**Product:** desktop robotic hand, servo-driven, five fingers, right-handed, on its own stand

**Who and why**
- Schools and university labs teach programming and grasping with it. They order from our catalogue and expect it assembled.
- Pupils must see each command turn into a movement.

**What it must do**
- Curl each finger and the thumb separately, and swing the thumb across the palm: six commands in all.
- Turn the tips of the four fingers through at least 180° between straight and fist.
- Swing the thumb through at least 80°.
- Complete any single movement within 0.5 s, unloaded.
- Open under power as well as close.
- Hold a 200 g object between thumb and fingers.

**Size and mass**
- Palm no wider than 110 mm, thumb excluded.
- No taller than 320 mm, stand included.
- No more than 600 g, stand included.

**Must fit**
- Customers' boards: four M4 threads, 90° apart on a 97 mm circle.
- Customers' six-channel servo controllers: 50 Hz pulses, three-pin plugs at 2.54 mm pitch, 6 V, 36 W at most.
- Leads reach at least 200 mm beyond the stand.

**Environment and care**
- Dry classrooms up to 35 °C, cooling to 5 °C overnight in winter.
- A school technician can replace a worn fingertip, a finger or a servo with hand tools.

**Business**
- 200 hands a year.
- Build cost about €150, for a list price near €350.
- We are a small printing and sheet-cutting shop. No part may need a tool above €500, and one person assembles each hand at a bench.

**Design reasoning**

**What 200 g asks of a fingertip**

The object weighs 1.96 N. With rubbery fingertips and a friction of about 0.8, thumb and fingers must each press with 1.96 / (2 × 0.8) = 1.2 N. The four fingers share their side, 50 g each. The thumb faces them alone, so I size it for all 200 g at its tip.

**Six servos for fifteen joints**

A motor in every joint would mean fourteen for curling and one for the swing. The €150 and the six channels rule that out. Each digit gets one servo, and links fold its outer joints.

Tendons would be simpler to route, but they only pull. Opening under power would need a second cord per digit, each tensioned by hand. I use rigid rods and crossed links, which push and pull.

The servos are bought metal-gear micro servos with 0.27 N m at stall and 600°/s at 6 V. I rate them at half of stall, 0.135 N m, and allow 15% loss in the linkage.

**Fitting four finger servos into a palm**

A rod drive in one plane wants the servo shaft parallel to the knuckles. Each servo then takes 33.8 mm from base to horn face, and four in a row need 135 mm against the 110 allowed. So they lie in two levels: middle and ring 57 mm below their knuckles, index and little 30 mm below. The fingers stand at 22.5 mm pitch and the palm shell is 95 mm wide.

One printed nylon frame carries all four, the stepped deck under the knuckles and the thumb's lugs. Its 4 mm back plate has 2.5 mm webs before and behind at the neck.

**A finger that folds itself**

A link anchored behind the knuckle crosses to the palm side of the middle segment. A second does the same for the tip. At 70° of knuckle the middle joint has folded 84° and the tip joint 60°. The little finger's shorter first segment gives 78° in the middle.

The second link sweeps across the middle joint's axis, so a through pin would block it. Two 6 mm pins, one from each side, leave the link 1.25 mm on either side.

The rod works a 14 mm lever from a 12 mm crank. On a straight finger the gain is 1.25, which gives 0.135 × 1.25 × 0.85 = 0.14 N m. Because all joints fold together, the tip moves 281 mm per radian of knuckle, so it presses with 0.14 / 0.281 = 0.5 N. Before rounding, that is only 4% above the 0.49 N of its 50 g, on a guessed loss, and a 1.2 N grip needs three fingers.

**The thumb trades speed for force**

The thumb's tip joint folds along too, so on a straight thumb the tip moves 112 mm per radian of the root. With 200 g there, the root needs 1.96 N × 112 mm = 0.22 N m. I estimate 0.195 N m at mid stroke. On the same 12 mm crank, its 15.5 mm lever would give 0.135 × 15.5/12 × 0.85 = 0.15 N m, which is too little. The horn's inner hole, at 8.5 mm, raises the gain to 1.77 at mid stroke and about 3 when straight: 0.20 and 0.34 N m. The crank then turns 122°, which takes 0.2 s of the 0.5 allowed.

The whole thumb, servo included, swings on an upright brass post. A parallelogram with 12 mm cranks drives it through 97°, and the frame stops it 3° beyond each end. The pinch, 1.225 N before rounding, asks 1.225 N × 94 mm = 0.115 N m when it acts square to the swing at the straight thumb's tip. The servo gives 0.135 × 0.85 = 0.115, so nothing is in hand.

**Materials that need no expensive tools**

- Frame, finger segments, palm shell and thumb housing are powder-printed PA12. At 200 hands a year this avoids a mould for each shape. Pin holes are reamed, because play adds up along the finger.
- Covers and thumb bracket are folded 5052 aluminium, 1.2 and 1.5 mm thick. The coupling links are 2 mm 7075, laser-cut, with reamed eyes.
- Drive rods are PLA, printed flat so that the beads run along them. The thumb rod is worst: 0.27 N m on a 3.9 mm effective crank arm is about 70 N. With its 3 mm bow that makes 70 × 3 / 11.3 + 70 / 14.7 = 23 MPa. PLA's limit for lasting and repeated load at 35 °C must still be set against that.
- Rods turn on brass bushes, each clamped by an M2 screw against metal, so no nylon carries the preload.
- Fingertips are silicone caps pressed in a small mould and stretched over a grooved core without glue.

**A stand cut from sheet**

The stand is the bulkiest part, and powder printing is paid by volume. I stack a base and eleven rings of 5 mm acrylic instead. Eleven solid ovals of about 65 × 58 mm would weigh 190 g, a third of the allowance, so the rings are hollow. Palm and fingers take 212 mm above the stand and flange, which are 67.5 mm high.

Four M3 × 70 bolts clamp the stack. Acrylic creeps, and 57 mm of it shrinks about 0.05 mm more than steel over 15 K. A disc spring under each nut, pressed by 0.15 mm to 360 N, takes up the shrinkage. Large washers spread that load to 360 / 55.6 = 6.5 MPa. From a 20 °C bench, warming to 35 °C presses the springs nearly flat, so load and creep there have yet to be calculated.

**Leads**

All six leads are tied at the foot of the frame and to a tongue of the fourth ring, so a tug from outside doesn't reach a servo. They run down the hollow wrist and leave near the bottom in spiral wrap. The thumb's run is the longest, an estimated 533 mm, so all servos are bought with 550 mm leads.

**Assembly and service**

The flange and top ring go onto the frame first. Then come the swing servo on its cradle, the finger servos, three fingers, the thumb, the index finger and the covers. The hand is turned over, the leads are threaded through the rings, and the stack is bolted from below.

A fingertip cap peels off. A finger comes away once the back cover is off, its rod is freed and two screws are undone. A servo takes longer: its lead runs through the stand, which must be opened.

**Check against the brief**

- Six separate commands, powered opening: met.
- Fingertip turn of 180°: met, 208° on the little finger and 214° on the others.
- Thumb swing of 80°: met, 97°.
- 0.5 s: met by the servo's rated speed, 0.2 s at the slowest.
- 200 g: to be tested. The sums close with at least three fingers against the thumb, but at rated torque each finger and the thumb have only about 4% in hand and the swing nothing. The swing needs a stronger servo or more gain before release.
- Palm of 110 mm: met, 98.2 mm over the screw heads.
- Height of 320 mm: met, 279 mm.
- 600 g: met. The specification says 457 g; adding up the pieces gives an estimated 524 g, so the first hand must be weighed.
- Board: met, 5 mm holes on the 97 mm circle.
- Controller: met, with six plugs and 6 × 1 A at 6 V = 36 W.
- Lead reach of 200 mm: met, about 230 mm.
- 5 to 35 °C: to be tested on the bolted stack and the PLA rods, after the sums still owed above.
- Hand-tool service: met, slowly for a servo.
- No tool above €500: not costed. The only moulds are two small ones for the silicone caps. Both need a quote before release.
- €150: not costed. Hobby servos, linked joints, sheet rings and the absence of large moulds serve it; a priced parts list and bench hours must show it.

Three weak spots stay open. Play in the linkages adds up to an estimated 7 mm at a straight fingertip; closer pin and bush fits must reduce it. There are no brakes, so the grip goes slack when power is cut; I have yet to ask the buyer whether a dropped object matters. The joints are open to dust, and need covers unless the buyer agrees to clean them.

design.py (build123d, millimetres) builds the pieces and their assembly, and ends with product, the parts list, where each made piece names the folder of its shop programs. Part 1 of 3:

FILE: design.py
"""Six-servo bionic right hand on a stand.

x runs across the palm toward the little finger, y out of the palm, z up along the straight fingers.
Each finger segment has its joint at the origin and its hinge along x; side views are (y, z) pairs.
"""

import math
from collections import defaultdict

from build123d import *


# ---- Fits ----
PIN = 2  # every pin is 2 mm, the size of the smallest reamer
PIN_KNURL = (2.15, 2.5)  # across and long, at the end that goes in last
STUB_PIN = 6  # a middle joint has two, pressed flush by a flat ram: the tip link passes between them with 1.25 a side, of which its float takes 0.5
PIN_LENGTHS = (STUB_PIN, 8, 16)
TIGHT, FREE = 1.98, 2.02  # a pin's seat and its bearing in nylon, before they are reamed 0.01 larger
LINK_HOLE = 2.03  # reamed
GAP = 0.25  # beside a tongue or link
SEAT_PLAY = 0.3  # round a servo, and between shoulders
LEAD_IN, SMALL_LEAD_IN = 0.4, 0.3
CLEAR = {2: 2.3, 3: 3.4}  # clearance holes by thread
COUNTERBORE = (6, 3.2)  # across and deep, for an M3 cap head
COUNTERSINK, CROSS_HEAD = 4.5, 3.8  # for ISO 7046 M2, and its head
NUT = (5.5, 2.4)  # M3: across flats, high
LOCKNUT = {2: (4, 1.6, 2.2), 3: (*NUT, 4)}  # ISO 10511: across flats, height of the hexagon, and in all
SPACER_NUT = (4, 5)  # brass hexagon spacer M2: across flats, long
NUT_PLAY = 0.1  # across the flats of a nut's pocket
PILOT = 1.6  # for 2 mm thread-forming screws
INSERT, INSERT_LENGTH, SCREW_ROOM = {2: 3, 3: 4}, 4, 6.5  # heat-set inserts: outside diameter by thread; depth of the hole through them

# ---- Stand ----
SHEET = 5
BASE_OVAL = (53.5, 46.5)  # half axes
LUG_RADIUS, LUG_CIRCLE, LUG_HOLE = 12, 97, 5
RINGS = 11
FOOT_OVAL, WRIST_OVAL = (35, 33), (30, 25)  # half axes of the lowest and the highest ring
WRIST_FLAT = 1.2  # taken off the front and back of the upper rings
RING_WALL, WRIST_BORE, BASE_BORE = 4, 28, 22
BORE_LOBE, BASE_LOBES = (39, 11), {0: (58, 5), 90: (57, 16)}  # lightening slots across the bores
NOTCHED_RINGS, NOTCH_WIDTH = range(7, 11), 9
CABLE_RINGS, TIE_RING = (2, 3), 4
EXIT_TIE_Y, WRAP_TIE_Y = 9, 22  # where the bare leads, and then their wrap, are tied to a tongue of that ring
STACK_BOLTS = [(sx * 16, sy * 10.2) for sx in (-1, 1) for sy in (-1, 1)]
STACK_HOLE, STACK_EAR, STACK_BOLT_LENGTH = 3.2, 7.5, 70  # the bolts fill their nuts, and their tips stay free, with sheet of 4.5 to 5.45
# A stack bolt's locknut presses a disc spring to 360 N, which follows the acrylic as it creeps and cools; a large washer at each end spreads that to 6.5 MPa
LARGE_WASHER = (9, 3.2, 0.8)  # ISO 7093 M3
DISC_SPRING, DISC_FREE, DISC_FITTED = (8, 3.2, 0.5), 0.7, 0.55  # DIN 2093: outside, bore, thickness; its heights
STACK_SEAT, STACK_SEAT_CORNER, STACK_PAD = (10.5, 2.9), 0.5, 11  # the recess under the base, across and deep; its corner; the pad of the first ring that backs it
STACK_NUT_Z = LARGE_WASHER[2] + DISC_FITTED  # above the top ring
WRIST_BOLTS = [(sx * x, sy * y) for x, y in ((12.8, 18.4), (24.5, 8)) for sx in (-1, 1) for sy in (-1, 1)]
FLANGE_Z = SHEET * (RINGS + 1)
FLANGE_HEIGHT, FLANGE_FLOOR = 7.5, 3
FLANGE_HOLLOW = (22, 2.5)  # across and deep, underneath
SERVO_WELL = 3  # depth of the room for the swing servo's tail
PALM_Z = FLANGE_Z + FLANGE_HEIGHT
FOOT_SCREWS = [(sx * x, y) for x, y in ((8.5, -13), (18, -3)) for sx in (-1, 1)]
FOOT_PEGS, PEG = [(-10, -4), (10, -4)], 3
CABLE_WAY_Y, CABLE_WAY = -9, (9, 7)

# ---- Servo: MG90S size, standing on z = 0 with its shaft on the z axis ----
SERVO_LENGTH, SERVO_WIDTH, SERVO_CASE, SERVO_HEIGHT = 23, 12.2, 24.5, 29
SERVO_MIDDLE = (SERVO_LENGTH - SERVO_WIDTH) / 2
EAR_Z, EAR_THICKNESS, EAR_SPAN, EAR_PITCH = 18.5, 2, 32, 28
EAR_HOLES = [SERVO_MIDDLE - EAR_PITCH / 2, SERVO_MIDDLE + EAR_PITCH / 2]
SPLINE, SPLINE_TEETH, SPLINE_TOP = 4.8, 20, 32.5
HORN_RADIUS, HORN_FACE, HORN_HUB, HORN_THICKNESS = 12, 33.8, 4.5, 2.4
THUMB_CRANK = 8.5  # a horn's inner hole: on it the thumb holds the whole payload within its servo's rating, in every pose
LEAD_EXIT = (-SERVO_WIDTH / 2, 0, 3.2)
SERVO_SHIFT, LEAD_NOTCH = 4, (2, 3.8)  # a servo enters a closed window this far aside, where a notch (deep, wide) passes its lead
LEAD_PASSES = (9, 7.5)  # how far a servo is off its seat when it is shifted, and how far it then goes shifted
SERVO_STALL, SERVO_RATED, SERVO_SPEED = 0.27, 0.135, 600  # N m and degrees a second at 6 V
EFFICIENCY = 0.85  # of horn, rod and lever

# ---- Fingers ----
FINGER_PITCH, KNUCKLE_Y, FINGER_WIDTH = 22.5, -4.5, 16.5
LONG, SHORT, MIDDLE_LENGTH, MIDDLE_WIDTH = 43, 34, 28, 16
PROXIMAL_SECTIONS = ((9.5, 9.5), (8.7, 8.7))  # half width and half depth at root and top
MIDDLE_SECTIONS = ((8.8, 8.8), (8.3, 8.2))
# z, half width, half depth
TIP_ROWS = [(9.5, 8.3, 8.2), (15, 8.3, 8), (21, 8.2, 7.7), (26, 7.8, 7.1), (30, 6.8, 6), (33, 4.8, 4.2), (34.5, 2.7, 2.3), (35, 0.6, 0.5)]
SHOULDER, STOP_FLAT, CHEEK_RADIUS = 7, 3.5, 8.3
PALM_RELIEF = (7.5, 20)  # how far below a joint the slope toward the palm starts and ends
TONGUE, FORK_DEPTH, FORK_LEAD_IN = 8, 10.5, 1
TONGUE_NECK, MIDDLE_TONGUE, TIP_TONGUE, LOBE = (-7, 6.5), 5.6, 6.3, 2.4  # y at the shoulder; radii
CHANNEL_DEPTH, CHANNEL_FLOOR = 13.4, 2.5
CAP_LIP = (0.2, 1.2)  # proud and high, round the rim of a silicone cap
CORE, CORE_STRAIGHT, CORE_DOME = 6.3, 11, [(5.3, 17), (3.2, 21.5)]  # the core under a cap: radius and height of its straight part, and up its dome
CORE_GROOVE, CORE_KEY, CORE_WALL, CORE_VENT = (0.7, 2), 3, 1.1, 2  # the groove, deep and high, holds the cap's bead
CAP_STRETCH = 0.1  # on the core's radius
BACK_WINDOW, PALM_WINDOW, THUMB_WINDOW = (14, 2), (16, 3), (10.5, 3)  # height above the knuckle, corner radius
CHEEK_CUT = [(-4, -10), (-4, 2.5), (-12, 7), (-12, -10)]
MOUNT_WIDTH, MOUNT_HEIGHT, MOUNT_RADIUS, ANCHOR_BOSS, MOUNT_SLOT_Z = 9, 10, 4.5, 3, -4.5
MOUNT_SCREWS, MOUNT_SCREW_Z = (-2.2, 2.2), -7
MOUNT_LUG = (-7.7, -2)  # from and to, in y
LINK_THICKNESS, LINK_WIDTH, LINK_EYE = 2, 3, 2.2
KNUCKLE_ANCHOR, MIDDLE_EYE = (-6, 1), (4.4, 1)  # ends of the knuckle link, each from its joint
CROSS_PIN, TIP_EYE = (-7, 0), (5, 1)  # ends of the tip link
CROSS_BOSS = 4.6
LEVER, LEVER_BOSS = (14, 33), 4.2  # radius, and degrees below the level on a straight finger
LEVER_PAD = (7, 0.5)  # across and high: it makes the lever as thick as its insert is long
HEEL = 6.5  # how far behind the knuckle the lever's cheek meets the deck when a finger is pushed back
ROD_THICKNESS, ROD_WIDTH, ROD_EYE = 3.2, 4.6, 3.2
LONG_ROD, SHORT_ROD, THUMB_ROD = 57, 30, 35.5
ROD_HOLE, ROD_PLAY = 3.7, 0.05  # reamed; the play comes off the bush
BUSH, BUSH_BORE, BUSH_LENGTH, SLEEVE_CHAMFER = ROD_HOLE - ROD_PLAY, 2.1, 3.6, 0.15
BUSH_FLANGE = (5, 0.4)  # across and thick: it keeps the rod on
BUSH_OVERALL = BUSH_LENGTH + BUSH_FLANGE[1]
EAR_FACE, LINK_SLOT = MOUNT_WIDTH / 2 + GAP, LINK_THICKNESS + 2 * GAP
FINGER_RANGE, PAYLOAD = 70, 0.2  # degrees; kg for the whole hand: the four fingers share it, and the thumb opposes them alone
LOW_SHAFT_Y, HIGH_SHAFT_Y = -12.5, -9
# name: x, height of the knuckle, proximal length, side of the lever, rod, flexion as drawn
FINGERS = {
    "middle": (-0.5 * FINGER_PITCH, 173, LONG, 1, LONG_ROD, 4),
    "ring": (0.5 * FINGER_PITCH, 167, LONG, -1, LONG_ROD, 3),
    "index": (-1.5 * FINGER_PITCH, 168, LONG, -1, SHORT_ROD, 31),
    "little": (1.5 * FINGER_PITCH, 163, SHORT, 1, SHORT_ROD, 1),
}

# ---- Palm ----
PALM_HALF, BACK_Y, FRONT_Y = 47.5, -29.5, 23
COVER, COVER_BEND = 1.2, 1.5  # sheet, inside radius
COVER_SIDE = (96.5, 153.5)  # from and to, in z
COVER_EDGE_Y, COVER_CROWN, CROWN_RADIUS = 2.8, 177, 44
SIDE_BEVEL, SIDE_CORNER = (10, 3), 2.5  # the lower front corner of a side flange, in y and z; radius
FLAP_Z, FLAP_ANGLE, FLAP_LENGTH, FLAP_HALF = 95, 19, 23.5, 29.5
BACK_SLOTS, BACK_SLOT = [(-8.5, 145.5), (7, 141)], (7, 51)
SIDE_SLOT_AT, SIDE_SLOT = (-14.5, 125.5), (2, 17)
COVER_SCREW_Y, COVER_SCREW_Z = -2.5, (103, 149)
COVER_SCREWS = [(s, z) for s in (-1, 1) for z in COVER_SCREW_Z]
FLANGE_HOLE = 2.6  # for M2, with room for the bend's tolerance and the coat
SHELL_WALL, SHELL_CORNER, SHELL_TOP, SHELL_STEP = 2, 7, 156, 147
SHELL_SCREW_Y, SHELL_SCREWS = 12, [(-1, 150), (-1, 127.5), (1, 150), (1, 103.5)]
OPEN_POST, OPEN_POST_Z, OPEN_POST_WALL = SHELL_SCREWS[2], (146, 152), 1  # this screw's brass nut lies open beside the deck; its post, and the nylon before it
SHELL_INSERTS = [screw for screw in SHELL_SCREWS if screw != OPEN_POST]
SWING_SLOT_END = 10.5
HORN_RELIEF = (1, 1.5)  # a rebate inside the slot's lower edge clears the swing servo's horn: deep, and how far below the horn
SHELL_OUTLINE = [(-48, 110), (-48, SHELL_TOP), (1, SHELL_TOP), (1, SHELL_STEP), (41, SHELL_STEP), (44, SHELL_TOP), (48, SHELL_TOP),
                 (48, 97), (43, 97), (28.5, 73), (-12, 73), (-12, 96), (SWING_SLOT_END, 97), (SWING_SLOT_END, 109), (-10, 113), (-38, 111), (-41, 110)]
# from and to in x and z, and height
SHELL_RIBS = [((11.5, 14), (76, 138), 5), ((26, 28), (76, 118), 4), ((-10, 26), (88, 90), 4), ((14, 47), (97.5, 100.5), 7), ((41, 47), (97.5, 100.5), 14)]
SHELL_FALL, SHELL_BLEND = (16.5, 3.5), 5  # in side view the top falls toward the palm from this y, by so much; radius there
GRIP_PITCH, GRIP, GRIP_HEIGHT = 5.7, (10, 1.6), 0.6  # raised ribs
GRIP_ROWS = [(-29, 149.5, 7), (32, 141.5, 7)]  # x, z of the first, count
HEEL_GRIPS = [(31.5, 101.5), (29, 95.8), (26.5, 90), (23, 84.5), (19, 79)]
PLATE_Y, RIB_Y = (-5, -1), (-21, 15)  # the frame's back plate and ribs
RIB_EDGE, RIB_GUSSET = 3, 15
RIB, SHELF, SERVO_SHOULDER = 4, 5, 4  # thickness of rib and shelf, and how far they reach past a servo's shaft
FOOT_HALF, FOOT_PLATE, FOOT_BOSS = [(21, 0), (21, -16), (9, -16), (7.5, -20)], 2.5, 6
NECK_WEB, NECK_BACK, NECK_FRONT = 2.5, -16, 14.5  # the webs that stiffen the neck, and the y of their edges behind and before the plate
NECK_RIM = 9  # height of the wall that ties the back webs to the foot's rear screws
FRONT_WEB_X, FRONT_WEB_Z = 21.5, (73, 106)  # a front web passes outside the cradle, from its heel to the knee where it leans in
PLATE_HALF, PLATE_KNEE_Z, PLATE_WINDOW = 21, 96, ((FRONT_WEB_X + NECK_WEB, 80), (38, 96.5))
DECK_Z, DECK_WALL, DECK_WEB, DECK_SIDES = 145, 2, 1.5, (-41.5, 39)
DECK_BACK, DECK_FLAT, DECK_CREASE = -10.5, 3, 13  # y of its back, and where its two slopes start
DECK_LIP = 154.5  # its front edge under the index and middle finger
CRADLE_SCREW_Z, CRADLE_SPIGOT = 93.5, 3
POST, COVER_POST, SHELL_POST = 7, (9, 8), (7, 6, 5.5)  # a screw boss; length and height of a cover post; x, y, z of a shell post

# ---- Thumb ----
SWING_AXIS, SWING_HEADING, SWING_RANGE = (-35, 12), 140, (-42, 55)
SWING_SHAFT, SWING_LEVER_HEADING = (-7, 6.5), 72  # at both stops the linkage is at least 38 degrees short of dead centre
SWING_STOPS = (SWING_RANGE[0] - 3, SWING_RANGE[1] + 3)  # where the bracket meets the frame
OUTER_STOP = ((-46, -41), (-5, 9), (96.5, 102))  # its block in x, y and z
SWING_LINK = math.dist(SWING_AXIS, SWING_SHAFT)
BRACKET, BRACKET_Z, BRACKET_WEB, BRACKET_SIDES = 1.5, (76, 99), 16, (-18, 1)
BRACKET_EYE, SMALL_EYE = 4.5, 4
LOWER_ARM_CORNER = (9.5, -7.5)  # the lower arm is cut back to here, so that a nut driver reaches the swing link's nut
WEB_SCREWS = [(t, z) for t in (-13.5, -3.5) for z in (83.5, 91.5)]
WEB_WALL, COVER_NUT_WALL = 2, 1.5  # nylon before the bracket's nuts, and before the cover's
SWING_POST, SWING_PLAY, SWING_HOLE = 3.5, 0.35, 3.6
SWING_LUGS, LOWER_LUG_ROOT = (2.5, 7), ((-25, -2.5), 5.5)  # thickness below and above; where the lower one meets the plate, and its radius there
POST_SEAT, POST_LENGTH, POST_BORE, POST_SCREW = 3.52, 29.5, 2.2, 35  # the post slides through both lugs, reamed in line; its screw and locknut clamp only brass
THUMB_ROOT, THUMB_LEAN, THUMB_TWIST = (57, 0, 143.5), 32, 129
THUMB_LENGTH, THUMB_FLEXION, THUMB_RANGE = 33.5, 38, 60
THUMB_SECTIONS = ((9.2, 10.3), (9.1, 9.8))
THUMB_TIP_ROWS = [(9.5, 9, 9.3), (15, 9.1, 9), (21, 8.9, 8.3), (26, 8.3, 7.3), (31, 7, 5.7), (34.5, 4.8, 3.7), (36, 2.7, 2), (36.5, 0.6, 0.4)]
THUMB_EYE, THUMB_LEVER = (5.6, 0.3), (15.5, 25)
THUMB_SHAFT = (-2, -33)  # y and z from the root: the crank turns 122 degrees, and stays 27 short of dead centre
HOUSING_RADIAL, HOUSING_ACROSS, HOUSING_CORNER = (-11.5, 30), (-26.5, 4), 10
HOUSING_FLOOR, HOUSING_WALL, HOUSING_BACK = (-57.5, -55), 1.6, 7
WEDGE_Z, WEDGE_TOP, WEDGE_HOLLOW = 78.5, 110, (26, -16, -1)  # the hollow starts at this radius, between these sides
CARRIER_TOP, CARRIER_SPINE = ((-5, 7), -6), 1.8  # x and the front of the thumb mount's seat; the back wall
NUT_WINDOW = (-16, 3.5, 4.5)  # y and size of the opening in the shell's top, over the cover's nut
HOUSING_BLEND = 0.6
THUMB_COVER_X, THUMB_COVER_Y, THUMB_COVER_Z = 17, -23, (-60, -1.5)
NARROW_FLANGE = [(-15.5, -2), (-5, -8), (5.5, -15), (5, -38.5), (-11, -56)]  # y, z
WIDE_FLANGE = [(0, -1.5), (-21, -13), (-20.5, -59.5)]  # x, z
NARROW_SCREW, WIDE_SCREWS = (0.5, -18.6), [(-14.5, -16.5), (-14.5, -54)]
FLANGE_CORNER = 4
THUMB_LEAD_WAY, THUMB_LEAD_SLOT = (31.5, -13.5), (10, 5)  # through the wedge, wide enough for the plug

# ---- Links and rods ----
KNUCKLE_BOW, TIP_BOW = [(5.5, 3, 7), (18, 0.3, 25)], [(9, 1, 20)]  # round the knuckle's pin, and past the other link's eye
# anchor, eye, length of the segment between, corners of the bow
LINKS = {
    "Knuckle link": (KNUCKLE_ANCHOR, MIDDLE_EYE, LONG, KNUCKLE_BOW),
    "Little knuckle link": (KNUCKLE_ANCHOR, MIDDLE_EYE, SHORT, KNUCKLE_BOW),
    "Tip link": (CROSS_PIN, TIP_EYE, MIDDLE_LENGTH, TIP_BOW),
    "Thumb link": (KNUCKLE_ANCHOR, THUMB_EYE, THUMB_LENGTH, KNUCKLE_BOW),
}
RODS = {"Long rod": (LONG_ROD, 4), "Short rod": (SHORT_ROD, 2), "Thumb rod": (THUMB_ROD, 3), "Swing link": (SWING_LINK, 1.5)}  # length, bow

# ---- Leads ----
WIRE, WIRE_PITCH = 1, 1.1
LEAD_WIDTH = 3 * WIRE_PITCH
BUNDLE = (2 * LEAD_WIDTH, 2 * WIRE_PITCH + WIRE)  # the six leads, two wide and three deep
WRAP, WRAP_BORE, WRAP_PITCH = 8.8, 7.6, 9
WRAP_Z = TIE_RING * SHEET - WRAP / 2
WRAP_PATH = [(0, 19, WRAP_Z), (0, 29, WRAP_Z), (0, 39, WRAP_Z), (-5, 65, 16), (-12.5, 90, 16), (-13, 113, 18.5),
             (-9, 137, 25), (8, 156, 28), (32, 162, 22), (52, 161, 14)]
PLUG = (14, 8, 2.6)  # three-pin servo plug of 2.54 pitch
PLUGS = [(136, 141, -35), (130, 159, -5), (126, 171, 8), (118, 182, 15), (120, 196, 25), (104, 204, 35)]  # x, y, heading
# In the order of their plugs: the side and the layer of the bundle that each lead lies in
LEADS = {"middle": (1, -1), "ring": (1, 0), "little": (1, 1), "index": (-1, 1), "swing": (-1, 0), "thumb": (-1, -1)}
TIE_Z, TIE_BAND, TIE_LOCK = 86, (2.5, 0.9), 4
OUTER_TIE_AT = 0.48  # of the wrap's length
TIE_NECK, TIE_SHOULDER = 3.5, (1.35, 2)  # a tie lies in a neck so long, between shoulders so high and long
# Each finger's lead is tied to a post on the frame's crossbar, before its servo and away from the cranks: x and z of the tie, y of the posts
LEAD_TIES, LEAD_POST_Y = {"middle": (-34, 120), "ring": (34, 114), "index": (-3, 116), "little": (3, 116)}, (-3.2, -1)
FOOT_POST_Y, FOOT_TIE_Z = (-5, -2), 75.5  # all six leads are tied to this post, so that no pull from outside reaches a servo

LOW = (Align.CENTER, Align.CENTER, Align.MIN)
X, Y, Z = Vector(1, 0, 0), Vector(0, 1, 0), Vector(0, 0, 1)


# ---- Linkage geometry, in (y, z) ----
def turned(point, flexion):
    """A point turned toward the palm about its joint."""
    c, s = math.cos(math.radians(flexion)), math.sin(math.radians(flexion))
    return (point[0] * c + point[1] * s, point[1] * c - point[0] * s)


def heading(start, end):
    """Degrees from +z toward +y."""
    return math.degrees(math.atan2(end[0] - start[0], end[1] - start[1]))


def crank_pin(centre, radius, far_end, length, side):
    """Where a crank meets a link of that length from far_end; side picks one of the two places."""
    span = math.dist(centre, far_end)
    opening = math.degrees(math.acos((radius**2 + span**2 - length**2) / (2 * radius * span)))
    y, z = turned((0, radius), heading(centre, far_end) + side * opening)
    return (centre[0] + y, centre[1] + z)


def link_length(anchor, eye, segment):
    """A coupling link is as long as lets the finger stand straight."""
    return math.dist(anchor, (eye[0], eye[1] + segment))


def folded(anchor, eye, segment, flexion):
    """How far a crossed link folds the next joint when this one is flexed."""
    joint = (0, segment)
    pin = crank_pin(joint, math.hypot(*eye), turned(anchor, -flexion), link_length(anchor, eye, segment), -1)
    return (heading(joint, pin) - heading((0, 0), eye)) % 360


def lever_pin(lever):
    return turned((-lever[0], 0), -lever[1])


def least_gain(shaft, crank, rod, lever, travel):
    """The fewest degrees that a horn turns for one of its joint, anywhere in the travel."""
    turns = [heading(shaft, crank_pin(shaft, crank, turned(lever_pin(lever), flexion), rod, -1)) for flexion in range(travel + 1)]
    return min((b - a) % 360 for a, b in zip(turns, turns[1:]))


def facing(point, way):
    """The place whose z axis points that way."""
    return Plane(Vector(point), z_dir=Vector(way)).location


def finger_servo(name):
    """Place of a finger's servo: the two inner ones hang low, the two outer ones lie above them."""
    x, z, _, side, rod, _ = FINGERS[name]
    low = rod == LONG_ROD
    base = x + side * (EAR_FACE - BUSH_LENGTH - HORN_FACE)
    return Plane((base, LOW_SHAFT_Y if low else HIGH_SHAFT_Y, z - rod), x_dir=-Z if low else Y, z_dir=X * side)


SWING_SERVO = Plane((*SWING_SHAFT, BRACKET_Z[1] - HORN_FACE))
THUMB_SERVO = Plane((FINGER_WIDTH / 2 - HORN_FACE, *THUMB_SHAFT), x_dir=-Z, z_dir=X)
SWING = Pos(*SWING_AXIS) * Rot(0, 0, SWING_HEADING)  # x points out from the post
THUMB_IN_SWING = Pos(THUMB_ROOT) * Rot(0, THUMB_LEAN, 0) * Rot(0, 0, THUMB_TWIST)
SWING_IN_THUMB = THUMB_IN_SWING.inverse()
SWING_LEVER = tuple((X * HORN_RADIUS).rotate(Axis.Z, SWING_LEVER_HEADING - SWING_HEADING))[:2]
LUG_Z = (BRACKET_Z[0] - SWING_PLAY, BRACKET_Z[1] + SWING_PLAY)  # the lugs' faces toward the bracket
POST_FOOT = LUG_Z[0] - SWING_LUGS[0] - GAP
POST_NUT = Plane((*SWING_AXIS, POST_FOOT + POST_LENGTH), x_dir=Y, z_dir=Z)
EAR_TOP = EAR_Z + EAR_THICKNESS
RIB_STEP = EAR_Z - finger_servo("index").origin.X  # x of the seat of an upper servo's ears
RIB_INNER, SHELF_Z = RIB_STEP - RIB, SWING_SERVO.origin.Z + EAR_TOP
CRADLE_SCREWS = [(s * (RIB_INNER + PLATE_HALF) / 2, CRADLE_SCREW_Z) for s in (-1, 1)]
COVER_INSIDE, SHELL_INSIDE = PALM_HALF - COVER, PALM_HALF - SHELL_WALL  # the faces of the frame's posts
OPEN_NUT = Plane((SHELL_INSIDE - OPEN_POST_WALL, SHELL_SCREW_Y, OPEN_POST[1]), x_dir=Z, z_dir=-X)


# ---- Features ----
def block(x, y, z, mode=Mode.ADD):
    """A box between three pairs of limits."""
    with Locations((sum(x) / 2, sum(y) / 2, sum(z) / 2)):
        Box(abs(x[1] - x[0]), abs(y[1] - y[0]), abs(z[1] - z[0]), mode=mode)


def about(middle, size):
    return (middle - size / 2, middle + size / 2)


def bore(mouth, way, diameter, depth, lead_in=0.0):
    """A flat-bottomed hole from its mouth inward."""
    with Locations(facing(mouth, way)):
        Cylinder(diameter / 2, depth, align=LOW, mode=Mode.SUBTRACT)
        if lead_in:
            Cone(diameter / 2 + lead_in, diameter / 2, lead_in, align=LOW, mode=Mode.SUBTRACT)


def cross_hole(point, diameter, width=2 * FINGER_WIDTH, lead_in=SMALL_LEAD_IN):
    """A hole right through a finger piece, along its hinges, with a lead-in at each end of that width."""
    for s in (-1, 1):
        bore((s * width / 2, *point), X * -s, diameter, width / 2, lead_in)


def insert_seat(mouth, way, thread, depth):
    """The seat of a heat-set insert, with room behind it for the screw's tip."""
    bore(mouth, way, INSERT[thread], INSERT_LENGTH, LEAD_IN)
    bore(mouth, way, CLEAR[thread], depth)


def nut_slot(across, reach):
    """Outline of a slot that holds a hexagon by four flats, and runs out along +x."""
    with BuildSketch() as sketch:
        RegularPolygon((across + NUT_PLAY) / 2, 6, major_radius=False)
        Rectangle(reach, across + NUT_PLAY, align=(Align.MIN, Align.CENTER))
    return sketch.sketch


def spacer_slot(seat, reach, across=SPACER_NUT[0], length=SPACER_NUT[1] + GAP):
    """The slot for a spacer nut, or another nut, that stands on that plane and is pushed in against its x axis, with a lead-in at its mouth."""
    slab(nut_slot(across, reach), seat, (0, length), Mode.SUBTRACT)
    mouth = Plane(seat.from_local_coords((reach, 0, length / 2)), x_dir=seat.z_dir, z_dir=-seat.x_dir)
    extrude(mouth * Face.make_rect(length + 2 * SMALL_LEAD_IN, across + NUT_PLAY + 2 * SMALL_LEAD_IN), SMALL_LEAD_IN, taper=45, mode=Mode.SUBTRACT)


def servo_seat(servo, face, way, depth, aside=Vector()):
    """The window for a servo's case and the pilot holes for its ears, which bear at that height.
    A window that the lead must pass is wider toward aside, and notched there beside the pilot hole."""
    shift = SERVO_SHIFT * servo.y_dir.dot(aside)
    window = (SERVO_LENGTH + 2 * SEAT_PLAY, SERVO_WIDTH + 2 * SEAT_PLAY + abs(shift))
    with Locations(servo.location * Pos(SERVO_MIDDLE, shift / 2, face + way * depth / 2)):
        Box(*window, depth, mode=Mode.SUBTRACT)
    if shift:
        with Locations(servo.location * Pos(LEAD_EXIT[0] - SEAT_PLAY, shift, face + way * depth / 2)):
            Box(2 * LEAD_NOTCH[0], LEAD_NOTCH[1], depth, mode=Mode.SUBTRACT)
    mouth = Plane(servo.from_local_coords((SERVO_MIDDLE, shift / 2, face)), x_dir=servo.x_dir, z_dir=servo.z_dir * way)
    extrude(mouth * Face.make_rect(*[side + 2 * SMALL_LEAD_IN for side in window]), SMALL_LEAD_IN, taper=45, mode=Mode.SUBTRACT)
    for x in EAR_HOLES:
        bore(servo.from_local_coords((x, 0, face)), servo.z_dir * way, PILOT, depth, SMALL_LEAD_IN)


def tangent_hull(a, radius_a, b, radius_b):
    """Two circles and the web between their common tangents."""
    along = heading(a, b)
    spread = math.degrees(math.acos((radius_a - radius_b) / math.dist(a, b)))
    touching = ((a, radius_a, 1), (b, radius_b, 1), (b, radius_b, -1), (a, radius_a, -1))
    corners = [Vector(c) + Vector(turned((0, r), along + s * spread)) for c, r, s in touching]
    with BuildSketch() as hull:
        with BuildLine():
            Line(corners[0], corners[1])
            ThreePointArc(corners[1], Vector(b) + Vector(turned((0, radius_b), along)), corners[2])
            Line(corners[2], corners[3])
            ThreePointArc(corners[3], Vector(a) - Vector(turned((0, radius_a), along)), corners[0])
        make_face()
    return hull.sketch


def outline(*corners):
    """A polygon through these corners, whichever way round they run."""
    area = sum(a[0] * b[1] - b[0] * a[1] for a, b in zip(corners, corners[1:] + corners[:1]))
    with BuildSketch() as sketch:
        Polygon(*(corners if area > 0 else corners[::-1]), align=None)
    return sketch.sketch


def symmetric(half):
    """A polygon from the corners of its half at +x."""
    return outline(*half, *[(-x, y) for x, y in half[::-1]])


def tie_post(width, start, end, ties):
    """A strip along y, with a neck of that width for each tie."""
    with BuildSketch() as sketch:
        with Locations((0, (start + end) / 2)):
            Rectangle(width + 2 * TIE_SHOULDER[0], abs(end - start))
        with Locations(*[(s * (width / 2 + TIE_SHOULDER[0]), y) for s in (-1, 1) for y in ties]):
            Rectangle(2 * TIE_SHOULDER[0], TIE_NECK, mode=Mode.SUBTRACT)
    return sketch.sketch


def slab(sketch, plane, span, mode=Mode.ADD):
    """A sketch on a plane, extruded between two heights above that plane."""
    extrude(plane.offset(min(span)) * sketch, abs(span[1] - span[0]), dir=plane.z_dir, mode=mode)


def front_slab(sketch, y, mode=Mode.ADD):
    """An (x, z) sketch, extruded between two values of y."""
    slab(sketch, Plane.XZ, (-y[0], -y[1]), mode)


def bend(radius, thickness, angle=90):
    """Section of a bend about the origin, from +x round toward +y."""
    with BuildSketch() as section:
        Circle(radius + thickness)
        Circle(radius, mode=Mode.SUBTRACT)
        reach = 3 * (radius + thickness)
        add(outline((0, 0), (reach, 0), turned((reach, 0), -angle)), mode=Mode.INTERSECT)
    return section.sketch


# ---- Stand ----
def oval(a, b):
    """An oval of four arcs with these half axes."""
    chord = math.hypot(a, b)
    cut = (chord - (a - b)) / 2
    side, front = a - cut * chord / a, (chord - cut) * chord / b - b
    join = Vector(side, 0) + Vector(side, front).normalized() * (a - side)
    with BuildSketch() as sketch:
        with BuildLine():
            for s in (1, -1):
                ThreePointArc((s * join.X, -s * join.Y), (s * a, 0), (s * join.X, s * join.Y))
                ThreePointArc((s * join.X, s * join.Y), (0, s * b), (-s * join.X, s * join.Y))
        make_face()
    return sketch.sketch


def ring_oval(number):
    share = (number - 1) / (RINGS - 1)
    return [low + (high - low) * share for low, high in zip(FOOT_OVAL, WRIST_OVAL)]


def ring_outside(number):
    a, b = ring_oval(number)
    with BuildSketch() as sketch:
        add(oval(a, b))
        if number >= NOTCHED_RINGS[0]:
            Rectangle(3 * a, 2 * (b - WRIST_FLAT), mode=Mode.INTERSECT)
    return sketch.sketch


def wrist_bolt_heading(x, y):
    """Notches and nut pockets open square to the wrist's oval."""
    return math.degrees(math.atan2(y / WRIST_OVAL[1] ** 2, x / WRIST_OVAL[0] ** 2))


def wrist_notches(width):
    with BuildSketch() as sketch:
        for x, y in WRIST_BOLTS:
            with Locations(Pos(x, y) * Rot(0, 0, wrist_bolt_heading(x, y))):
                SlotCenterPoint((SHEET, 0), (2 * SHEET, 0), width)
    return sketch.sketch


def base_outline():
    with BuildSketch() as sketch:
        add(oval(*BASE_OVAL))
        with PolarLocations(LUG_CIRCLE / 2, 4, 45):
            Circle(LUG_RADIUS)
            Circle(LUG_HOLE / 2, mode=Mode.SUBTRACT)
        Circle(BASE_BORE / 2, mode=Mode.SUBTRACT)
        for turn, lobe in BASE_LOBES.items():
            SlotOverall(*lobe, rotation=turn, mode=Mode.SUBTRACT)
    return sketch.sketch


def make_base():
    with BuildPart() as base:
        extrude(base_outline(), SHEET)
        for x, y in STACK_BOLTS:  # recessed from below for an ISO 4017 M3 head on its large washer, and for the socket that turns it
            bore((x, y, 0), Z, *STACK_SEAT)
        fillet(base.edges().filter_by_position(Axis.Z, STACK_SEAT[1] - GAP, STACK_SEAT[1] + GAP).filter_by(GeomType.CIRCLE), STACK_SEAT_CORNER)
        for x, y in STACK_BOLTS:
            bore((x, y, 0), Z, STACK_HOLE, SHEET)
    return base.part


def ring_outline(number):
    a, b = ring_oval(number)
    with BuildSketch() as sketch:
        add(ring_outside(number))
        if number < NOTCHED_RINGS[0] - 1:  # a thin wall with an ear for each stack bolt
            add(oval(a - RING_WALL, b - RING_WALL), mode=Mode.SUBTRACT)
            for x, y in STACK_BOLTS:
                SlotCenterPoint((1.4 * x, 1.4 * y), (x, y), STACK_EAR)
            if number == 1:
                with Locations(*STACK_BOLTS):
                    Circle(STACK_PAD / 2)
            if number == TIE_RING:
                add(tie_post(BUNDLE[0], EXIT_TIE_Y - TIE_NECK / 2 - TIE_SHOULDER[1], b, (EXIT_TIE_Y, WRAP_TIE_Y)))
            add(ring_outside(number), mode=Mode.INTERSECT)
        else:
            Circle(WRIST_BORE / 2, mode=Mode.SUBTRACT)
            SlotOverall(*BORE_LOBE, mode=Mode.SUBTRACT)
            SlotOverall(2 * (b - WRIST_FLAT - RING_WALL), BORE_LOBE[1], rotation=90, mode=Mode.SUBTRACT)
        if number in NOTCHED_RINGS:
            add(wrist_notches(NOTCH_WIDTH), mode=Mode.SUBTRACT)
        if number in CABLE_RINGS:
            with Locations((0, b)):
                Rectangle(WRAP + 2 * GAP, b, mode=Mode.SUBTRACT)
    return sketch.sketch


def ring_holes(number):
    """Where a ring is drilled. The top one also carries the hand."""
    return STACK_BOLTS + (WRIST_BOLTS if number == RINGS else [])


def make_wrist_ring(number):
    with BuildPart() as ring:
        extrude(ring_outline(number), SHEET)
        for x, y in ring_holes(number):
            bore((x, y, 0), Z, STACK_HOLE, SHEET)
    return ring.part


def make_wrist_flange():
    with BuildPart() as flange:
        extrude(ring_outside(RINGS), FLANGE_HEIGHT)
        for x, y in WRIST_BOLTS:  # each pocket keeps an M3 locknut from turning
            pocket = Plane(Pos(x, y) * Rot(0, 0, wrist_bolt_heading(x, y)))
            slab(nut_slot(NUT[0], 2 * NUT[0]), pocket, (FLANGE_FLOOR, FLANGE_HEIGHT), Mode.SUBTRACT)
            bore((x, y, FLANGE_HEIGHT), -Z, NUT[0] + NUT_PLAY, LEAD_IN, LEAD_IN)
            bore((x, y, 0), Z, CLEAR[3], FLANGE_HEIGHT)
        with BuildSketch():  # pockets for the stack bolts' ISO 10511 M3 nuts
            with Locations(*STACK_BOLTS):
                RegularPolygon((NUT[0] + NUT_PLAY) / 2, 6, major_radius=False)
        extrude(amount=STACK_NUT_Z + LOCKNUT[3][2] + SEAT_PLAY, mode=Mode.SUBTRACT)
        recess = STACK_NUT_Z + SEAT_PLAY
        for x, y in STACK_BOLTS:  # washer and disc spring lie in a recess, where the top ring shuts them in
            bore((x, y, 0), Z, LARGE_WASHER[0] + 2 * GAP, recess, SMALL_LEAD_IN)
            bore((x, y, recess), Z, NUT[0] + NUT_PLAY, SMALL_LEAD_IN, SMALL_LEAD_IN)
            bore((x, y, 0), Z, CLEAR[3], FLANGE_HEIGHT)
        for x, y in FOOT_SCREWS:  # counterbored for ISO 4762 M3, and open to the nearest recess
            bore((x, y, 0), Z, *COUNTERBORE)
            bore((x, y, 0), Z, CLEAR[3], FLANGE_HEIGHT)
            nearest = min(STACK_BOLTS, key=lambda bolt: math.dist(bolt, (x, y)))
            slab(tangent_hull((x, y), NUT[0] / 2, nearest, NUT[0] / 2), Plane.XY, (0, recess), Mode.SUBTRACT)
        for x, y in FOOT_PEGS:
            bore((x, y, FLANGE_HEIGHT), -Z, PEG + 0.3, PEG, LEAD_IN)
        bore((0, 0, 0), Z, *FLANGE_HOLLOW)
        slab(cable_way(), Plane.XY, (0, FLANGE_HEIGHT), Mode.SUBTRACT)
        well_x = about(SWING_SHAFT[0] + SERVO_MIDDLE, SERVO_LENGTH + 1)
        block(well_x, about(SWING_SHAFT[1], SERVO_WIDTH + 1), (FLANGE_HEIGHT - SERVO_WELL, FLANGE_HEIGHT), Mode.SUBTRACT)
    return flange.part


def cable_way():
    with BuildSketch() as sketch:
        with Locations((0, CABLE_WAY_Y)):
            RectangleRounded(*CABLE_WAY, 1.5)
    return sketch.sketch


# ---- Palm ----
def deck_profile(name, inset=0):
    """Side view of the step that carries a finger; with an inset, of the hollow under it."""
    x, z = FINGERS[name][:2]
    top, back, front = z - MOUNT_HEIGHT - inset, DECK_BACK + inset, FRONT_Y - SHELL_WALL - GAP - inset
    crease = FINGERS["index" if x < 0 else "little"][1] - MOUNT_HEIGHT - inset
    lip = (DECK_LIP if x < 0 else SHELL_STEP + 2 * GAP) - inset
    flat = [(DECK_FLAT, top)] if top > crease else []
    return outline((back, DECK_Z - inset), (back, top), *flat, (DECK_CREASE, crease), (front, lip), (front, DECK_Z - inset))


def mount_lug():
    """The lug that a knuckle mount is screwed to."""
    with BuildPart() as lug:
        block(about(0, MOUNT_WIDTH), MOUNT_LUG, (-MOUNT_HEIGHT - DECK_WEB, -MOUNT_RADIUS + 0.2))
        for x in MOUNT_SCREWS:
            bore((x, MOUNT_LUG[1], MOUNT_SCREW_Z), -Y, PILOT, MOUNT_WIDTH, SMALL_LEAD_IN)
    return lug.part


def servo_sill(servo):
    """The lower edge of an upper servo's window."""
    return servo.origin.Z - SERVO_WIDTH / 2 - SEAT_PLAY - SERVO_SHIFT


def rib_profile(sill):
    """Side view of the rib round an upper servo, whose window has that sill."""
    (back, front), low, top = RIB_Y, sill - RIB_EDGE, DECK_Z + SHELF
    return outline((back, low), (PLATE_Y[1], low), (PLATE_Y[1], low - RIB_GUSSET), (front, low - RIB_EDGE), (front, top), (KNUCKLE_Y - RIB, top), (back, top - RIB_EDGE))


def front_web(s, top):
    """Front view of the web before the plate: upright beside the cradle, then leaning in to the upper servo's rib."""
    (heel, knee), outer = FRONT_WEB_Z, FRONT_WEB_X + NECK_WEB
    corners = [(FRONT_WEB_X, heel), (outer, heel), (outer, knee), (RIB_STEP, top), (RIB_STEP - NECK_WEB, top), (FRONT_WEB_X, knee)]
    return outline(*[(s * x, z) for x, z in corners])

def make_palm_frame():
    lug = mount_lug()
    rib_outer = -finger_servo("middle").origin.X - EAR_TOP
    bar_z = about(COVER_SCREW_Z[0], COVER_POST[1])
    with BuildPart() as frame:
        # Foot and braced back plate
        slab(symmetric(FOOT_HALF), Plane.XY, (PALM_Z, PALM_Z + FOOT_PLATE))
        block(about(0, 2 * PLATE_HALF), (NECK_BACK, NECK_BACK + NECK_WEB), (PALM_Z, PALM_Z + NECK_RIM))
        front_slab(symmetric([(PLATE_HALF, PALM_Z), (COVER_INSIDE, PLATE_KNEE_Z), (COVER_INSIDE, bar_z[1])]), PLATE_Y)
        block(about(0, 2 * RIB_INNER), PLATE_Y, (PALM_Z + FOOT_BOSS, SHELF_Z - 1), Mode.SUBTRACT)
        block(about(0, 2 * RIB_INNER), PLATE_Y, (SHELF_Z + SHELF, bar_z[1] - SHELF), Mode.SUBTRACT)
        (near, foot), (far, knee) = PLATE_WINDOW
        for s in (-1, 1):
            front_slab(outline((s * near, foot), (s * near, bar_z[0]), (s * far, bar_z[0]), (s * far, knee)), PLATE_Y, Mode.SUBTRACT)
        with Locations(*[(x, y, PALM_Z) for x, y in FOOT_SCREWS]):
            Cylinder(POST / 2, FOOT_BOSS, align=LOW)
        for x, y in FOOT_PEGS:
            with Locations(facing((x, y, PALM_Z), -Z)):
                Cone(PEG / 2, PEG / 2 - 0.2, PEG - 0.5, align=LOW)
        slab(cable_way(), Plane.XY, (PALM_Z, PALM_Z + FOOT_BOSS), Mode.SUBTRACT)

        # Stepped deck, hollow underneath
        edges = [DECK_SIDES[0], -FINGER_PITCH, 0, FINGER_PITCH, DECK_SIDES[1]]
        for name, left, right in zip(("index", "middle", "ring", "little"), edges, edges[1:]):
            slab(deck_profile(name), Plane.YZ, (left, right))
            slab(deck_profile(name, DECK_WALL), Plane.YZ, (left + DECK_WEB, right - DECK_WEB), Mode.SUBTRACT)
            with Locations((FINGERS[name][0], KNUCKLE_Y, FINGERS[name][1])):
                add(lug)
        x, z = FINGERS["little"][:2]  # a ledge beside the deck takes the whole heel of this finger's lever
        block((DECK_SIDES[1], x + FINGER_WIDTH / 2), (DECK_BACK, COVER_SCREW_Y), (DECK_Z, z - MOUNT_HEIGHT))

        # A rib on each side carries two servos
        for s, low, high in ((-1, "middle", "index"), (1, "ring", "little")):
            slab(deck_profile(low), Plane.YZ, (s * RIB_INNER, s * (RIB_INNER + DECK_WALL)))  # the rib runs on up to the deck's roof
            low, high = finger_servo(low), finger_servo(high)
            sill, heel = servo_sill(high), low.origin.Z - EAR_HOLES[1] - RIB_EDGE
            block((s * RIB_INNER, s * rib_outer), (LOW_SHAFT_Y - SERVO_SHOULDER, PLATE_Y[1]), (heel, sill))
            slab(rib_profile(sill), Plane.YZ, (s * RIB_INNER, s * RIB_STEP))
            # Webs behind and before the plate lead the rib's moment down to the foot
            block((s * (PLATE_HALF - NECK_WEB), s * PLATE_HALF), (NECK_BACK, PLATE_Y[0]), (PALM_Z, heel))
            front_slab(front_web(s, sill - RIB_EDGE), (PLATE_Y[1], NECK_FRONT))
            servo_seat(low, EAR_TOP, 1, rib_outer - RIB_INNER)
            servo_seat(high, EAR_Z, -1, RIB, -Z)
        # The little finger's web has no stop to carry, and tapers to its heel
        taper = outline((PLATE_Y[1], FRONT_WEB_Z[0]), (NECK_FRONT, FRONT_WEB_Z[0]), (NECK_FRONT, FRONT_WEB_Z[1]))
        slab(taper, Plane.YZ, (FRONT_WEB_X, FRONT_WEB_X + NECK_WEB), Mode.SUBTRACT)

        for x, y in FOOT_SCREWS:
            insert_seat((x, y, PALM_Z), Z, 3, FOOT_BOSS)
        for x, y in STACK_BOLTS:  # room for the bolts' tips
            bore((x, y, PALM_Z), Z, CLEAR[3] + 2 * SEAT_PLAY, FOOT_PLATE)
        for x, z in CRADLE_SCREWS:  # pilot holes for the swing cradle
            bore((x, PLATE_Y[1], z), -Y, PILOT, RIB + 2, SMALL_LEAD_IN)

        # The swing's stops: a front web inward and a block outward, each cut to the arms of the bracket
        block(*OUTER_STOP)
        for angle in SWING_STOPS:
            slab(bracket_arm(), Plane(SWING * Rot(0, 0, angle)), FRONT_WEB_Z, Mode.SUBTRACT)

        # Lugs above and below the swing post
        underside = LUG_Z[0] - SWING_LUGS[0]
        slab(tangent_hull(SWING_AXIS, BRACKET_EYE, *LOWER_LUG_ROOT), Plane.XY, (underside, LUG_Z[0]))
        slab(tangent_hull(SWING_AXIS, BRACKET_EYE, (SWING_AXIS[0], 0), BRACKET_EYE), Plane.XY, (LUG_Z[1], LUG_Z[1] + SWING_LUGS[1]))
        for root_x, z in ((LOWER_LUG_ROOT[0][0], underside), (SWING_AXIS[0], LUG_Z[1])):  # each braces the web that stops the swing
            brace = outline(SWING_AXIS, (root_x, PLATE_Y[1]), (-FRONT_WEB_X, PLATE_Y[1]), (-FRONT_WEB_X, SWING_AXIS[1]))
            slab(brace, Plane.XY, (z, z + SWING_LUGS[0]))
        # The post's locknut is pushed into a slot from the palm side, which keeps it and the post from turning and from falling
        bore((*SWING_AXIS, underside), Z, POST_SEAT, SWING_LUGS[0], SMALL_LEAD_IN)
        bore((*SWING_AXIS, LUG_Z[1]), Z, POST_SEAT, POST_NUT.origin.Z - LUG_Z[1], SMALL_LEAD_IN)
        bore(POST_NUT.origin, Z, CLEAR[2], SWING_LUGS[1])
        spacer_slot(POST_NUT.offset(-GAP), BRACKET_EYE, LOCKNUT[2][0], LOCKNUT[2][2] + 2 * GAP)

        # Posts that the leads are tied to
        for x, z in LEAD_TIES.values():
            front_slab(Pos(x, 0) * tie_post(LEAD_WIDTH, bar_z[1], z + TIE_NECK / 2 + TIE_SHOULDER[1], [z]), LEAD_POST_Y)
        front_slab(tie_post(BUNDLE[0], PALM_Z, SHELF_Z, [FOOT_TIE_Z]), FOOT_POST_Y)

        # Posts for the back cover and the palm shell; two of the shell's stand on arms
        for s, z in COVER_SCREWS:
            block((s * (COVER_INSIDE - COVER_POST[0]), s * COVER_INSIDE), about(COVER_SCREW_Y, POST), about(z, COVER_POST[1]))
            insert_seat((s * COVER_INSIDE, COVER_SCREW_Y, z), X * -s, 2, SCREW_ROOM)
        block((SHELL_INSIDE - RIB, SHELL_INSIDE), (COVER_SCREW_Y + POST / 2, SHELL_SCREW_Y), about(SHELL_SCREWS[3][1], SHELL_POST[2]))
        sill = servo_sill(finger_servo("index"))  # this arm stays below the way of the servo's ears
        block((-SHELL_INSIDE, -RIB_STEP), about(SHELL_SCREW_Y, RIB), (sill - SHELL_POST[2], sill))
        for s, z in SHELL_INSERTS:
            block((s * (SHELL_INSIDE - SHELL_POST[0]), s * SHELL_INSIDE), about(SHELL_SCREW_Y, SHELL_POST[1]), about(z, SHELL_POST[2]))
            insert_seat((s * SHELL_INSIDE, SHELL_SCREW_Y, z), X * -s, 2, SHELL_POST[0] - DECK_WEB)
        block((DECK_SIDES[1], SHELL_INSIDE), about(SHELL_SCREW_Y, POST), OPEN_POST_Z)
        bore(OPEN_NUT.origin, X, CLEAR[2], OPEN_POST_WALL)
        slab(nut_slot(SPACER_NUT[0], SPACER_NUT[0]), OPEN_NUT, (0, SHELL_INSIDE - OPEN_POST_WALL - DECK_SIDES[1]), Mode.SUBTRACT)
    return frame.part


def make_swing_cradle():
    """It carries the swing servo, and comes out with it toward the palm."""
    back, top = PLATE_Y[1], SHELF_Z + SHELF
    with BuildPart() as cradle:
        block(about(0, 2 * PLATE_HALF), (back, SWING_SHAFT[1] + SERVO_SHOULDER), (SHELF_Z, top))
        # A spigot lies on the sill of the plate's window
        block(about(0, 2 * (RIB_INNER - GAP)), (back - CRADLE_SPIGOT, back + 1), (top, top + CRADLE_SPIGOT))
        chamfer(cradle.edges().group_by(Axis.Y)[0], LEAD_IN)
        for x, z in CRADLE_SCREWS:
            block(about(x, PLATE_HALF - RIB_INNER), (back, back + RIB), (top, z + RIB_EDGE))
            bore((x, back, z), Y, CLEAR[2], RIB)
        servo_seat(SWING_SERVO, EAR_TOP, 1, SHELF)
    return cradle.part


COVER_FLAT = PALM_HALF - COVER - COVER_BEND  # half the back's width between the bends
COVER_ROOT = BACK_Y + COVER + COVER_BEND  # y of the bends' centres


def cover_back():
    """The back of the cover, in (x, z)."""
    centre, corner = (0, COVER_CROWN - CROWN_RADIUS), (COVER_FLAT, COVER_SIDE[1])
    tangent = crank_pin(centre, CROWN_RADIUS, corner, math.sqrt(math.dist(centre, corner) ** 2 - CROWN_RADIUS**2), -1)
    with BuildSketch() as sketch:
        with BuildLine():
            Polyline((-tangent[0], tangent[1]), (-COVER_FLAT, COVER_SIDE[1]), (-COVER_FLAT, FLAP_Z), (COVER_FLAT, FLAP_Z), corner, tangent)
            ThreePointArc(tangent, (0, COVER_CROWN), (-tangent[0], tangent[1]))
        make_face()
        with Locations(*BACK_SLOTS):
            Rectangle(*BACK_SLOT, mode=Mode.SUBTRACT)
    return sketch.sketch


def cover_side():
    """A side flange of the cover, in (y, z)."""
    low, high = COVER_SIDE
    with BuildSketch() as sketch:
        add(outline((COVER_ROOT, low), (COVER_EDGE_Y - SIDE_BEVEL[0], low), (COVER_EDGE_Y, low + SIDE_BEVEL[1]), (COVER_EDGE_Y, high), (COVER_ROOT, high)))
        fillet(sketch.vertices().group_by(Axis.X)[-1], SIDE_CORNER)
        with Locations(SIDE_SLOT_AT):
            Rectangle(*SIDE_SLOT, mode=Mode.SUBTRACT)
        with Locations(*[(COVER_SCREW_Y, z) for z in COVER_SCREW_Z]):
            Circle(FLANGE_HOLE / 2, mode=Mode.SUBTRACT)
    return sketch.sketch


def cover_flap():
    """The flap over the wrist, hanging from y = 0."""
    return outline((-COVER_FLAT, 0), (-FLAP_HALF, -FLAP_LENGTH), (FLAP_HALF, -FLAP_LENGTH), (COVER_FLAT, 0))


def make_back_cover():
    with BuildPart() as cover:
        front_slab(cover_back(), (BACK_Y, BACK_Y + COVER))
        for s, start in ((1, -90), (-1, 180)):
            slab(Pos(s * COVER_FLAT, COVER_ROOT) * Rot(0, 0, start) * bend(COVER_BEND, COVER), Plane.XY, COVER_SIDE)
            slab(cover_side(), Plane.YZ, (s * COVER_INSIDE, s * PALM_HALF))
        slab(Pos(COVER_ROOT, FLAP_Z) * Rot(0, 0, 180) * bend(COVER_BEND, COVER, FLAP_ANGLE), Plane.YZ, (-COVER_FLAT, COVER_FLAT))
        slab(cover_flap(), Plane(Pos(0, COVER_ROOT, FLAP_Z) * Rot(90 + FLAP_ANGLE, 0, 0)), (COVER_BEND, COVER_BEND + COVER))
    return cover.part


def grip_rib():
    """A rounded rib that stands out along +y."""
    with BuildPart() as rib:
        with BuildSketch(Plane.XZ):
            SlotOverall(*GRIP)
        extrude(amount=-GRIP_HEIGHT)
        fillet(rib.edges().group_by(Axis.Y)[-1], GRIP_HEIGHT - 0.1)
    return rib.part


def make_palm_shell():
    inside, rib = FRONT_Y - SHELL_WALL, grip_rib()
    with BuildPart() as shell:
        with BuildSketch():
            RectangleRounded(2 * PALM_HALF, 2 * FRONT_Y, SHELL_CORNER)
        extrude(amount=SHELL_TOP + 1)
        with BuildPart(mode=Mode.SUBTRACT):  # the room inside, less the ribs
            with BuildSketch():
                RectangleRounded(2 * SHELL_INSIDE, 2 * inside, SHELL_CORNER - SHELL_WALL)
            extrude(amount=SHELL_TOP + 1)
            for x, z, height in SHELL_RIBS:
                block(x, (inside - height, FRONT_Y), z, Mode.SUBTRACT)
        with BuildSketch(mode=Mode.PRIVATE) as front:
            add(outline(*SHELL_OUTLINE))
            fillet([v for v in front.vertices() if abs(v.X - SWING_SLOT_END) < 0.1], 2)
        front_slab(front.sketch, (0, FRONT_Y + 1), Mode.INTERSECT)
        with BuildSketch(mode=Mode.PRIVATE) as side:
            seam, start, lip = COVER_EDGE_Y + 2 * GAP, SHELL_FALL[0], SHELL_TOP - SHELL_FALL[1]
            add(outline((seam, 0), (FRONT_Y + 1, 0), (FRONT_Y + 1, lip), (inside - GAP, lip), (start, SHELL_TOP), (seam, SHELL_TOP)))
            fillet(side.vertices().sort_by_distance((seam, SHELL_TOP))[0], SIDE_CORNER)
            fillet(side.vertices().sort_by_distance((start, SHELL_TOP))[0], SHELL_BLEND)
        slab(side.sketch, Plane.YZ, about(0, 2 * PALM_HALF + 2), Mode.INTERSECT)
        relief_z = (BRACKET_Z[1] - HORN_THICKNESS - HORN_RELIEF[1], BRACKET_Z[1])
        block(about(SWING_SHAFT[0], HORN_RADIUS), (inside - GAP, inside + HORN_RELIEF[0]), relief_z, Mode.SUBTRACT)
        with Locations(*[(x, FRONT_Y, z - k * GRIP_PITCH) for x, z, count in GRIP_ROWS for k in range(count)], *[(x, FRONT_Y, z) for x, z in HEEL_GRIPS]):
            add(rib)
        for s, z in SHELL_SCREWS:  # countersunk for ISO 7046 M2
            bore((s * PALM_HALF, SHELL_SCREW_Y, z), X * -s, CLEAR[2], SHELL_WALL, (COUNTERSINK - CLEAR[2]) / 2)
    return shell.part


# ---- Fingers ----
def make_knuckle_mount():
    with BuildPart() as mount:
        slab(tangent_hull((0, 0), MOUNT_RADIUS, KNUCKLE_ANCHOR, ANCHOR_BOSS), Plane.YZ, about(0, MOUNT_WIDTH))
        block(about(0, MOUNT_WIDTH), (MOUNT_LUG[1], MOUNT_RADIUS), (-MOUNT_HEIGHT, 0))
        block(about(0, LINK_SLOT), about(0, 3 * MOUNT_WIDTH), (MOUNT_SLOT_Z, MOUNT_WIDTH), Mode.SUBTRACT)
        cross_hole((0, 0), FREE, MOUNT_WIDTH)
        cross_hole(KNUCKLE_ANCHOR, TIGHT, MOUNT_WIDTH)
        for x in MOUNT_SCREWS:
            bore((x, MOUNT_RADIUS, MOUNT_SCREW_Z), -Y, CLEAR[2], MOUNT_WIDTH)
    return mount.part


def tapered_tube(bottom, top, sections):
    """A round limb that tapers between two heights."""
    with BuildPart() as limb:
        for z, (half_width, half_depth) in zip((bottom, top), sections):
            with BuildSketch(Plane.XY.offset(z)):
                Circle(half_width) if half_width == half_depth else Ellipse(half_width, half_depth)
        loft()
    return limb.part


def fork_profile(bottom, length):
    """Side view of a segment: a flat toward the back stops the next one, and it is relieved toward the palm."""
    radius, far = SHOULDER - SEAT_PLAY, FINGER_WIDTH
    with BuildSketch() as sketch:
        with BuildLine():
            Line((0, length + radius), (-STOP_FLAT, length + radius))
            RadiusArc((-STOP_FLAT, length + radius), (-STOP_FLAT - radius, length), -radius)
            Polyline((-STOP_FLAT - radius, length), (-far, bottom), (far, bottom), (far, length - PALM_RELIEF[1]), (radius, length - PALM_RELIEF[0]), (radius, length))
            RadiusArc((radius, length), (0, length + radius), -radius)
        make_face()
    return sketch.sketch


def fork_slot(length):
    with BuildSketch() as sketch:
        with Locations((0, length)):
            SlotOverall(2 * FORK_DEPTH, TONGUE + 2 * GAP, rotation=90)
        half, mouth = TONGUE / 2 + GAP, length + SHOULDER + 0.5
        add(symmetric([(half, mouth - 2 * FORK_LEAD_IN), (half + FORK_LEAD_IN, mouth)]))
    return sketch.sketch


def channel():
    """The hollow in which a link works."""
    with BuildSketch() as sketch:
        SlotOverall(CHANNEL_DEPTH, TONGUE, rotation=90)
    return sketch.sketch


def tongue(radius, eye, lead_in=SMALL_LEAD_IN):
    """A slotted tongue with a lobe for the link's pin."""
    with BuildPart() as part:
        with BuildSketch(Plane.YZ):
            Circle(radius)
            add(outline((-radius, 0), (radius, 0), (TONGUE_NECK[1], SHOULDER), (TONGUE_NECK[0], SHOULDER)))
            with Locations(eye):
                Circle(LOBE)
        extrude(amount=TONGUE / 2, both=True)
        block(about(0, LINK_SLOT), about(0, 3 * SHOULDER), (-SHOULDER, SHOULDER), Mode.SUBTRACT)
        cross_hole((0, 0), FREE, TONGUE, lead_in)
        cross_hole(eye, TIGHT, TONGUE)
    return part.part


def make_proximal(length, side, sections=PROXIMAL_SECTIONS, lever=LEVER, thumb=False):
    half = FINGER_WIDTH / 2
    with BuildPart() as segment:
        add(tapered_tube(-CHEEK_RADIUS - 1, length + SHOULDER, sections))
        with BuildSketch(Plane.YZ):
            add(fork_profile(0, length))
            Circle(CHEEK_RADIUS)
        extrude(amount=half, both=True, mode=Mode.INTERSECT)
        # The cheek opposite the lever leaves the anchor pin in reach
        slab(outline(*CHEEK_CUT), Plane.YZ, (0, -side * FINGER_WIDTH), Mode.SUBTRACT)
        slab(tangent_hull(lever_pin(lever), LEVER_BOSS, (-3, 0), MOUNT_RADIUS), Plane.YZ, (side * EAR_FACE, side * half))
        block((side * EAR_FACE, side * half), (-HEEL, 0), (SEAT_PLAY - MOUNT_HEIGHT, 0))
        if not thumb:
            with Locations(facing((0, CROSS_PIN[0], length + CROSS_PIN[1]), X)):
                Cylinder(CROSS_BOSS / 2, FINGER_WIDTH)
            cross_hole((CROSS_PIN[0], length + CROSS_PIN[1]), TIGHT)
        for y, (top, corner) in ((-FINGER_WIDTH, BACK_WINDOW), (FINGER_WIDTH, THUMB_WINDOW if thumb else PALM_WINDOW)):
            with BuildSketch(Plane.XZ):
                with Locations((0, top)):
                    RectangleRounded(2 * EAR_FACE, 4 * CHEEK_RADIUS, corner, align=(Align.CENTER, Align.MAX))
            extrude(amount=-y, mode=Mode.SUBTRACT)
        front_slab(fork_slot(length), (-FINGER_WIDTH, FINGER_WIDTH), Mode.SUBTRACT)
        slab(channel(), Plane.XY, (0, length), Mode.SUBTRACT)
        for point in ((0, 0), (0, length)):
            cross_hole(point, TIGHT)
        rod_face, pad_face, pad_way = (half, EAR_FACE, -X) if thumb else (EAR_FACE, half, X)  # the pad is on the face away from the rod
        with Locations(facing((side * pad_face, *lever_pin(lever)), pad_way * side)):
            Cylinder(LEVER_PAD[0] / 2, LEVER_PAD[1], align=LOW)
        # The rod's bush is clamped on the face of a brass insert, so that no nylon carries the screw's pull
        bore((side * rod_face, *lever_pin(lever)), pad_way * side, INSERT[2], INSERT_LENGTH + 1, LEAD_IN)
    return segment.part


def make_thumb_proximal():
    return make_proximal(THUMB_LENGTH, 1, THUMB_SECTIONS, THUMB_LEVER, thumb=True)


def make_middle_segment():
    with BuildPart() as segment:
        add(tapered_tube(SHOULDER, MIDDLE_LENGTH + SHOULDER, MIDDLE_SECTIONS))
        slab(fork_profile(0, MIDDLE_LENGTH), Plane.YZ, about(0, MIDDLE_WIDTH), Mode.INTERSECT)
        add(tongue(MIDDLE_TONGUE, MIDDLE_EYE, 0))  # the short pins lead in by their own chamfers, and bear right to the tongue's faces
        front_slab(fork_slot(MIDDLE_LENGTH), (-FINGER_WIDTH, FINGER_WIDTH), Mode.SUBTRACT)
        slab(channel(), Plane.XY, (SHOULDER + CHANNEL_FLOOR, MIDDLE_LENGTH), Mode.SUBTRACT)
        block(about(0, LINK_SLOT), about(0, CHANNEL_DEPTH + 0.4), (0, SHOULDER + 2 * CHANNEL_FLOOR), Mode.SUBTRACT)
        cross_hole((0, MIDDLE_LENGTH), TIGHT)
    return segment.part


def tip_core(seam, inset=0):
    """The core that carries a cap, or what lies so far inside it. A key in its groove clocks the cap."""
    radius, neck, step = CORE - inset, CORE - CORE_GROOVE[0] - inset, seam + CORE_GROOVE[1] + inset
    dome = [(radius, seam + CORE_STRAIGHT), *[(r - inset, seam + z) for r, z in CORE_DOME]]
    with BuildPart() as core:
        with BuildSketch(Plane.XZ):
            with BuildLine():
                Polyline(dome[-1], (0, dome[-1][1]), (0, seam), (neck, seam), (neck, step), (radius, step), dome[0])
                ThreePointArc(*dome)
            make_face()
        revolve(axis=Axis.Z)
        if inset < CORE_WALL:
            block(about(0, CORE_KEY), (0, GAP - radius), (seam, step))
    return core.part
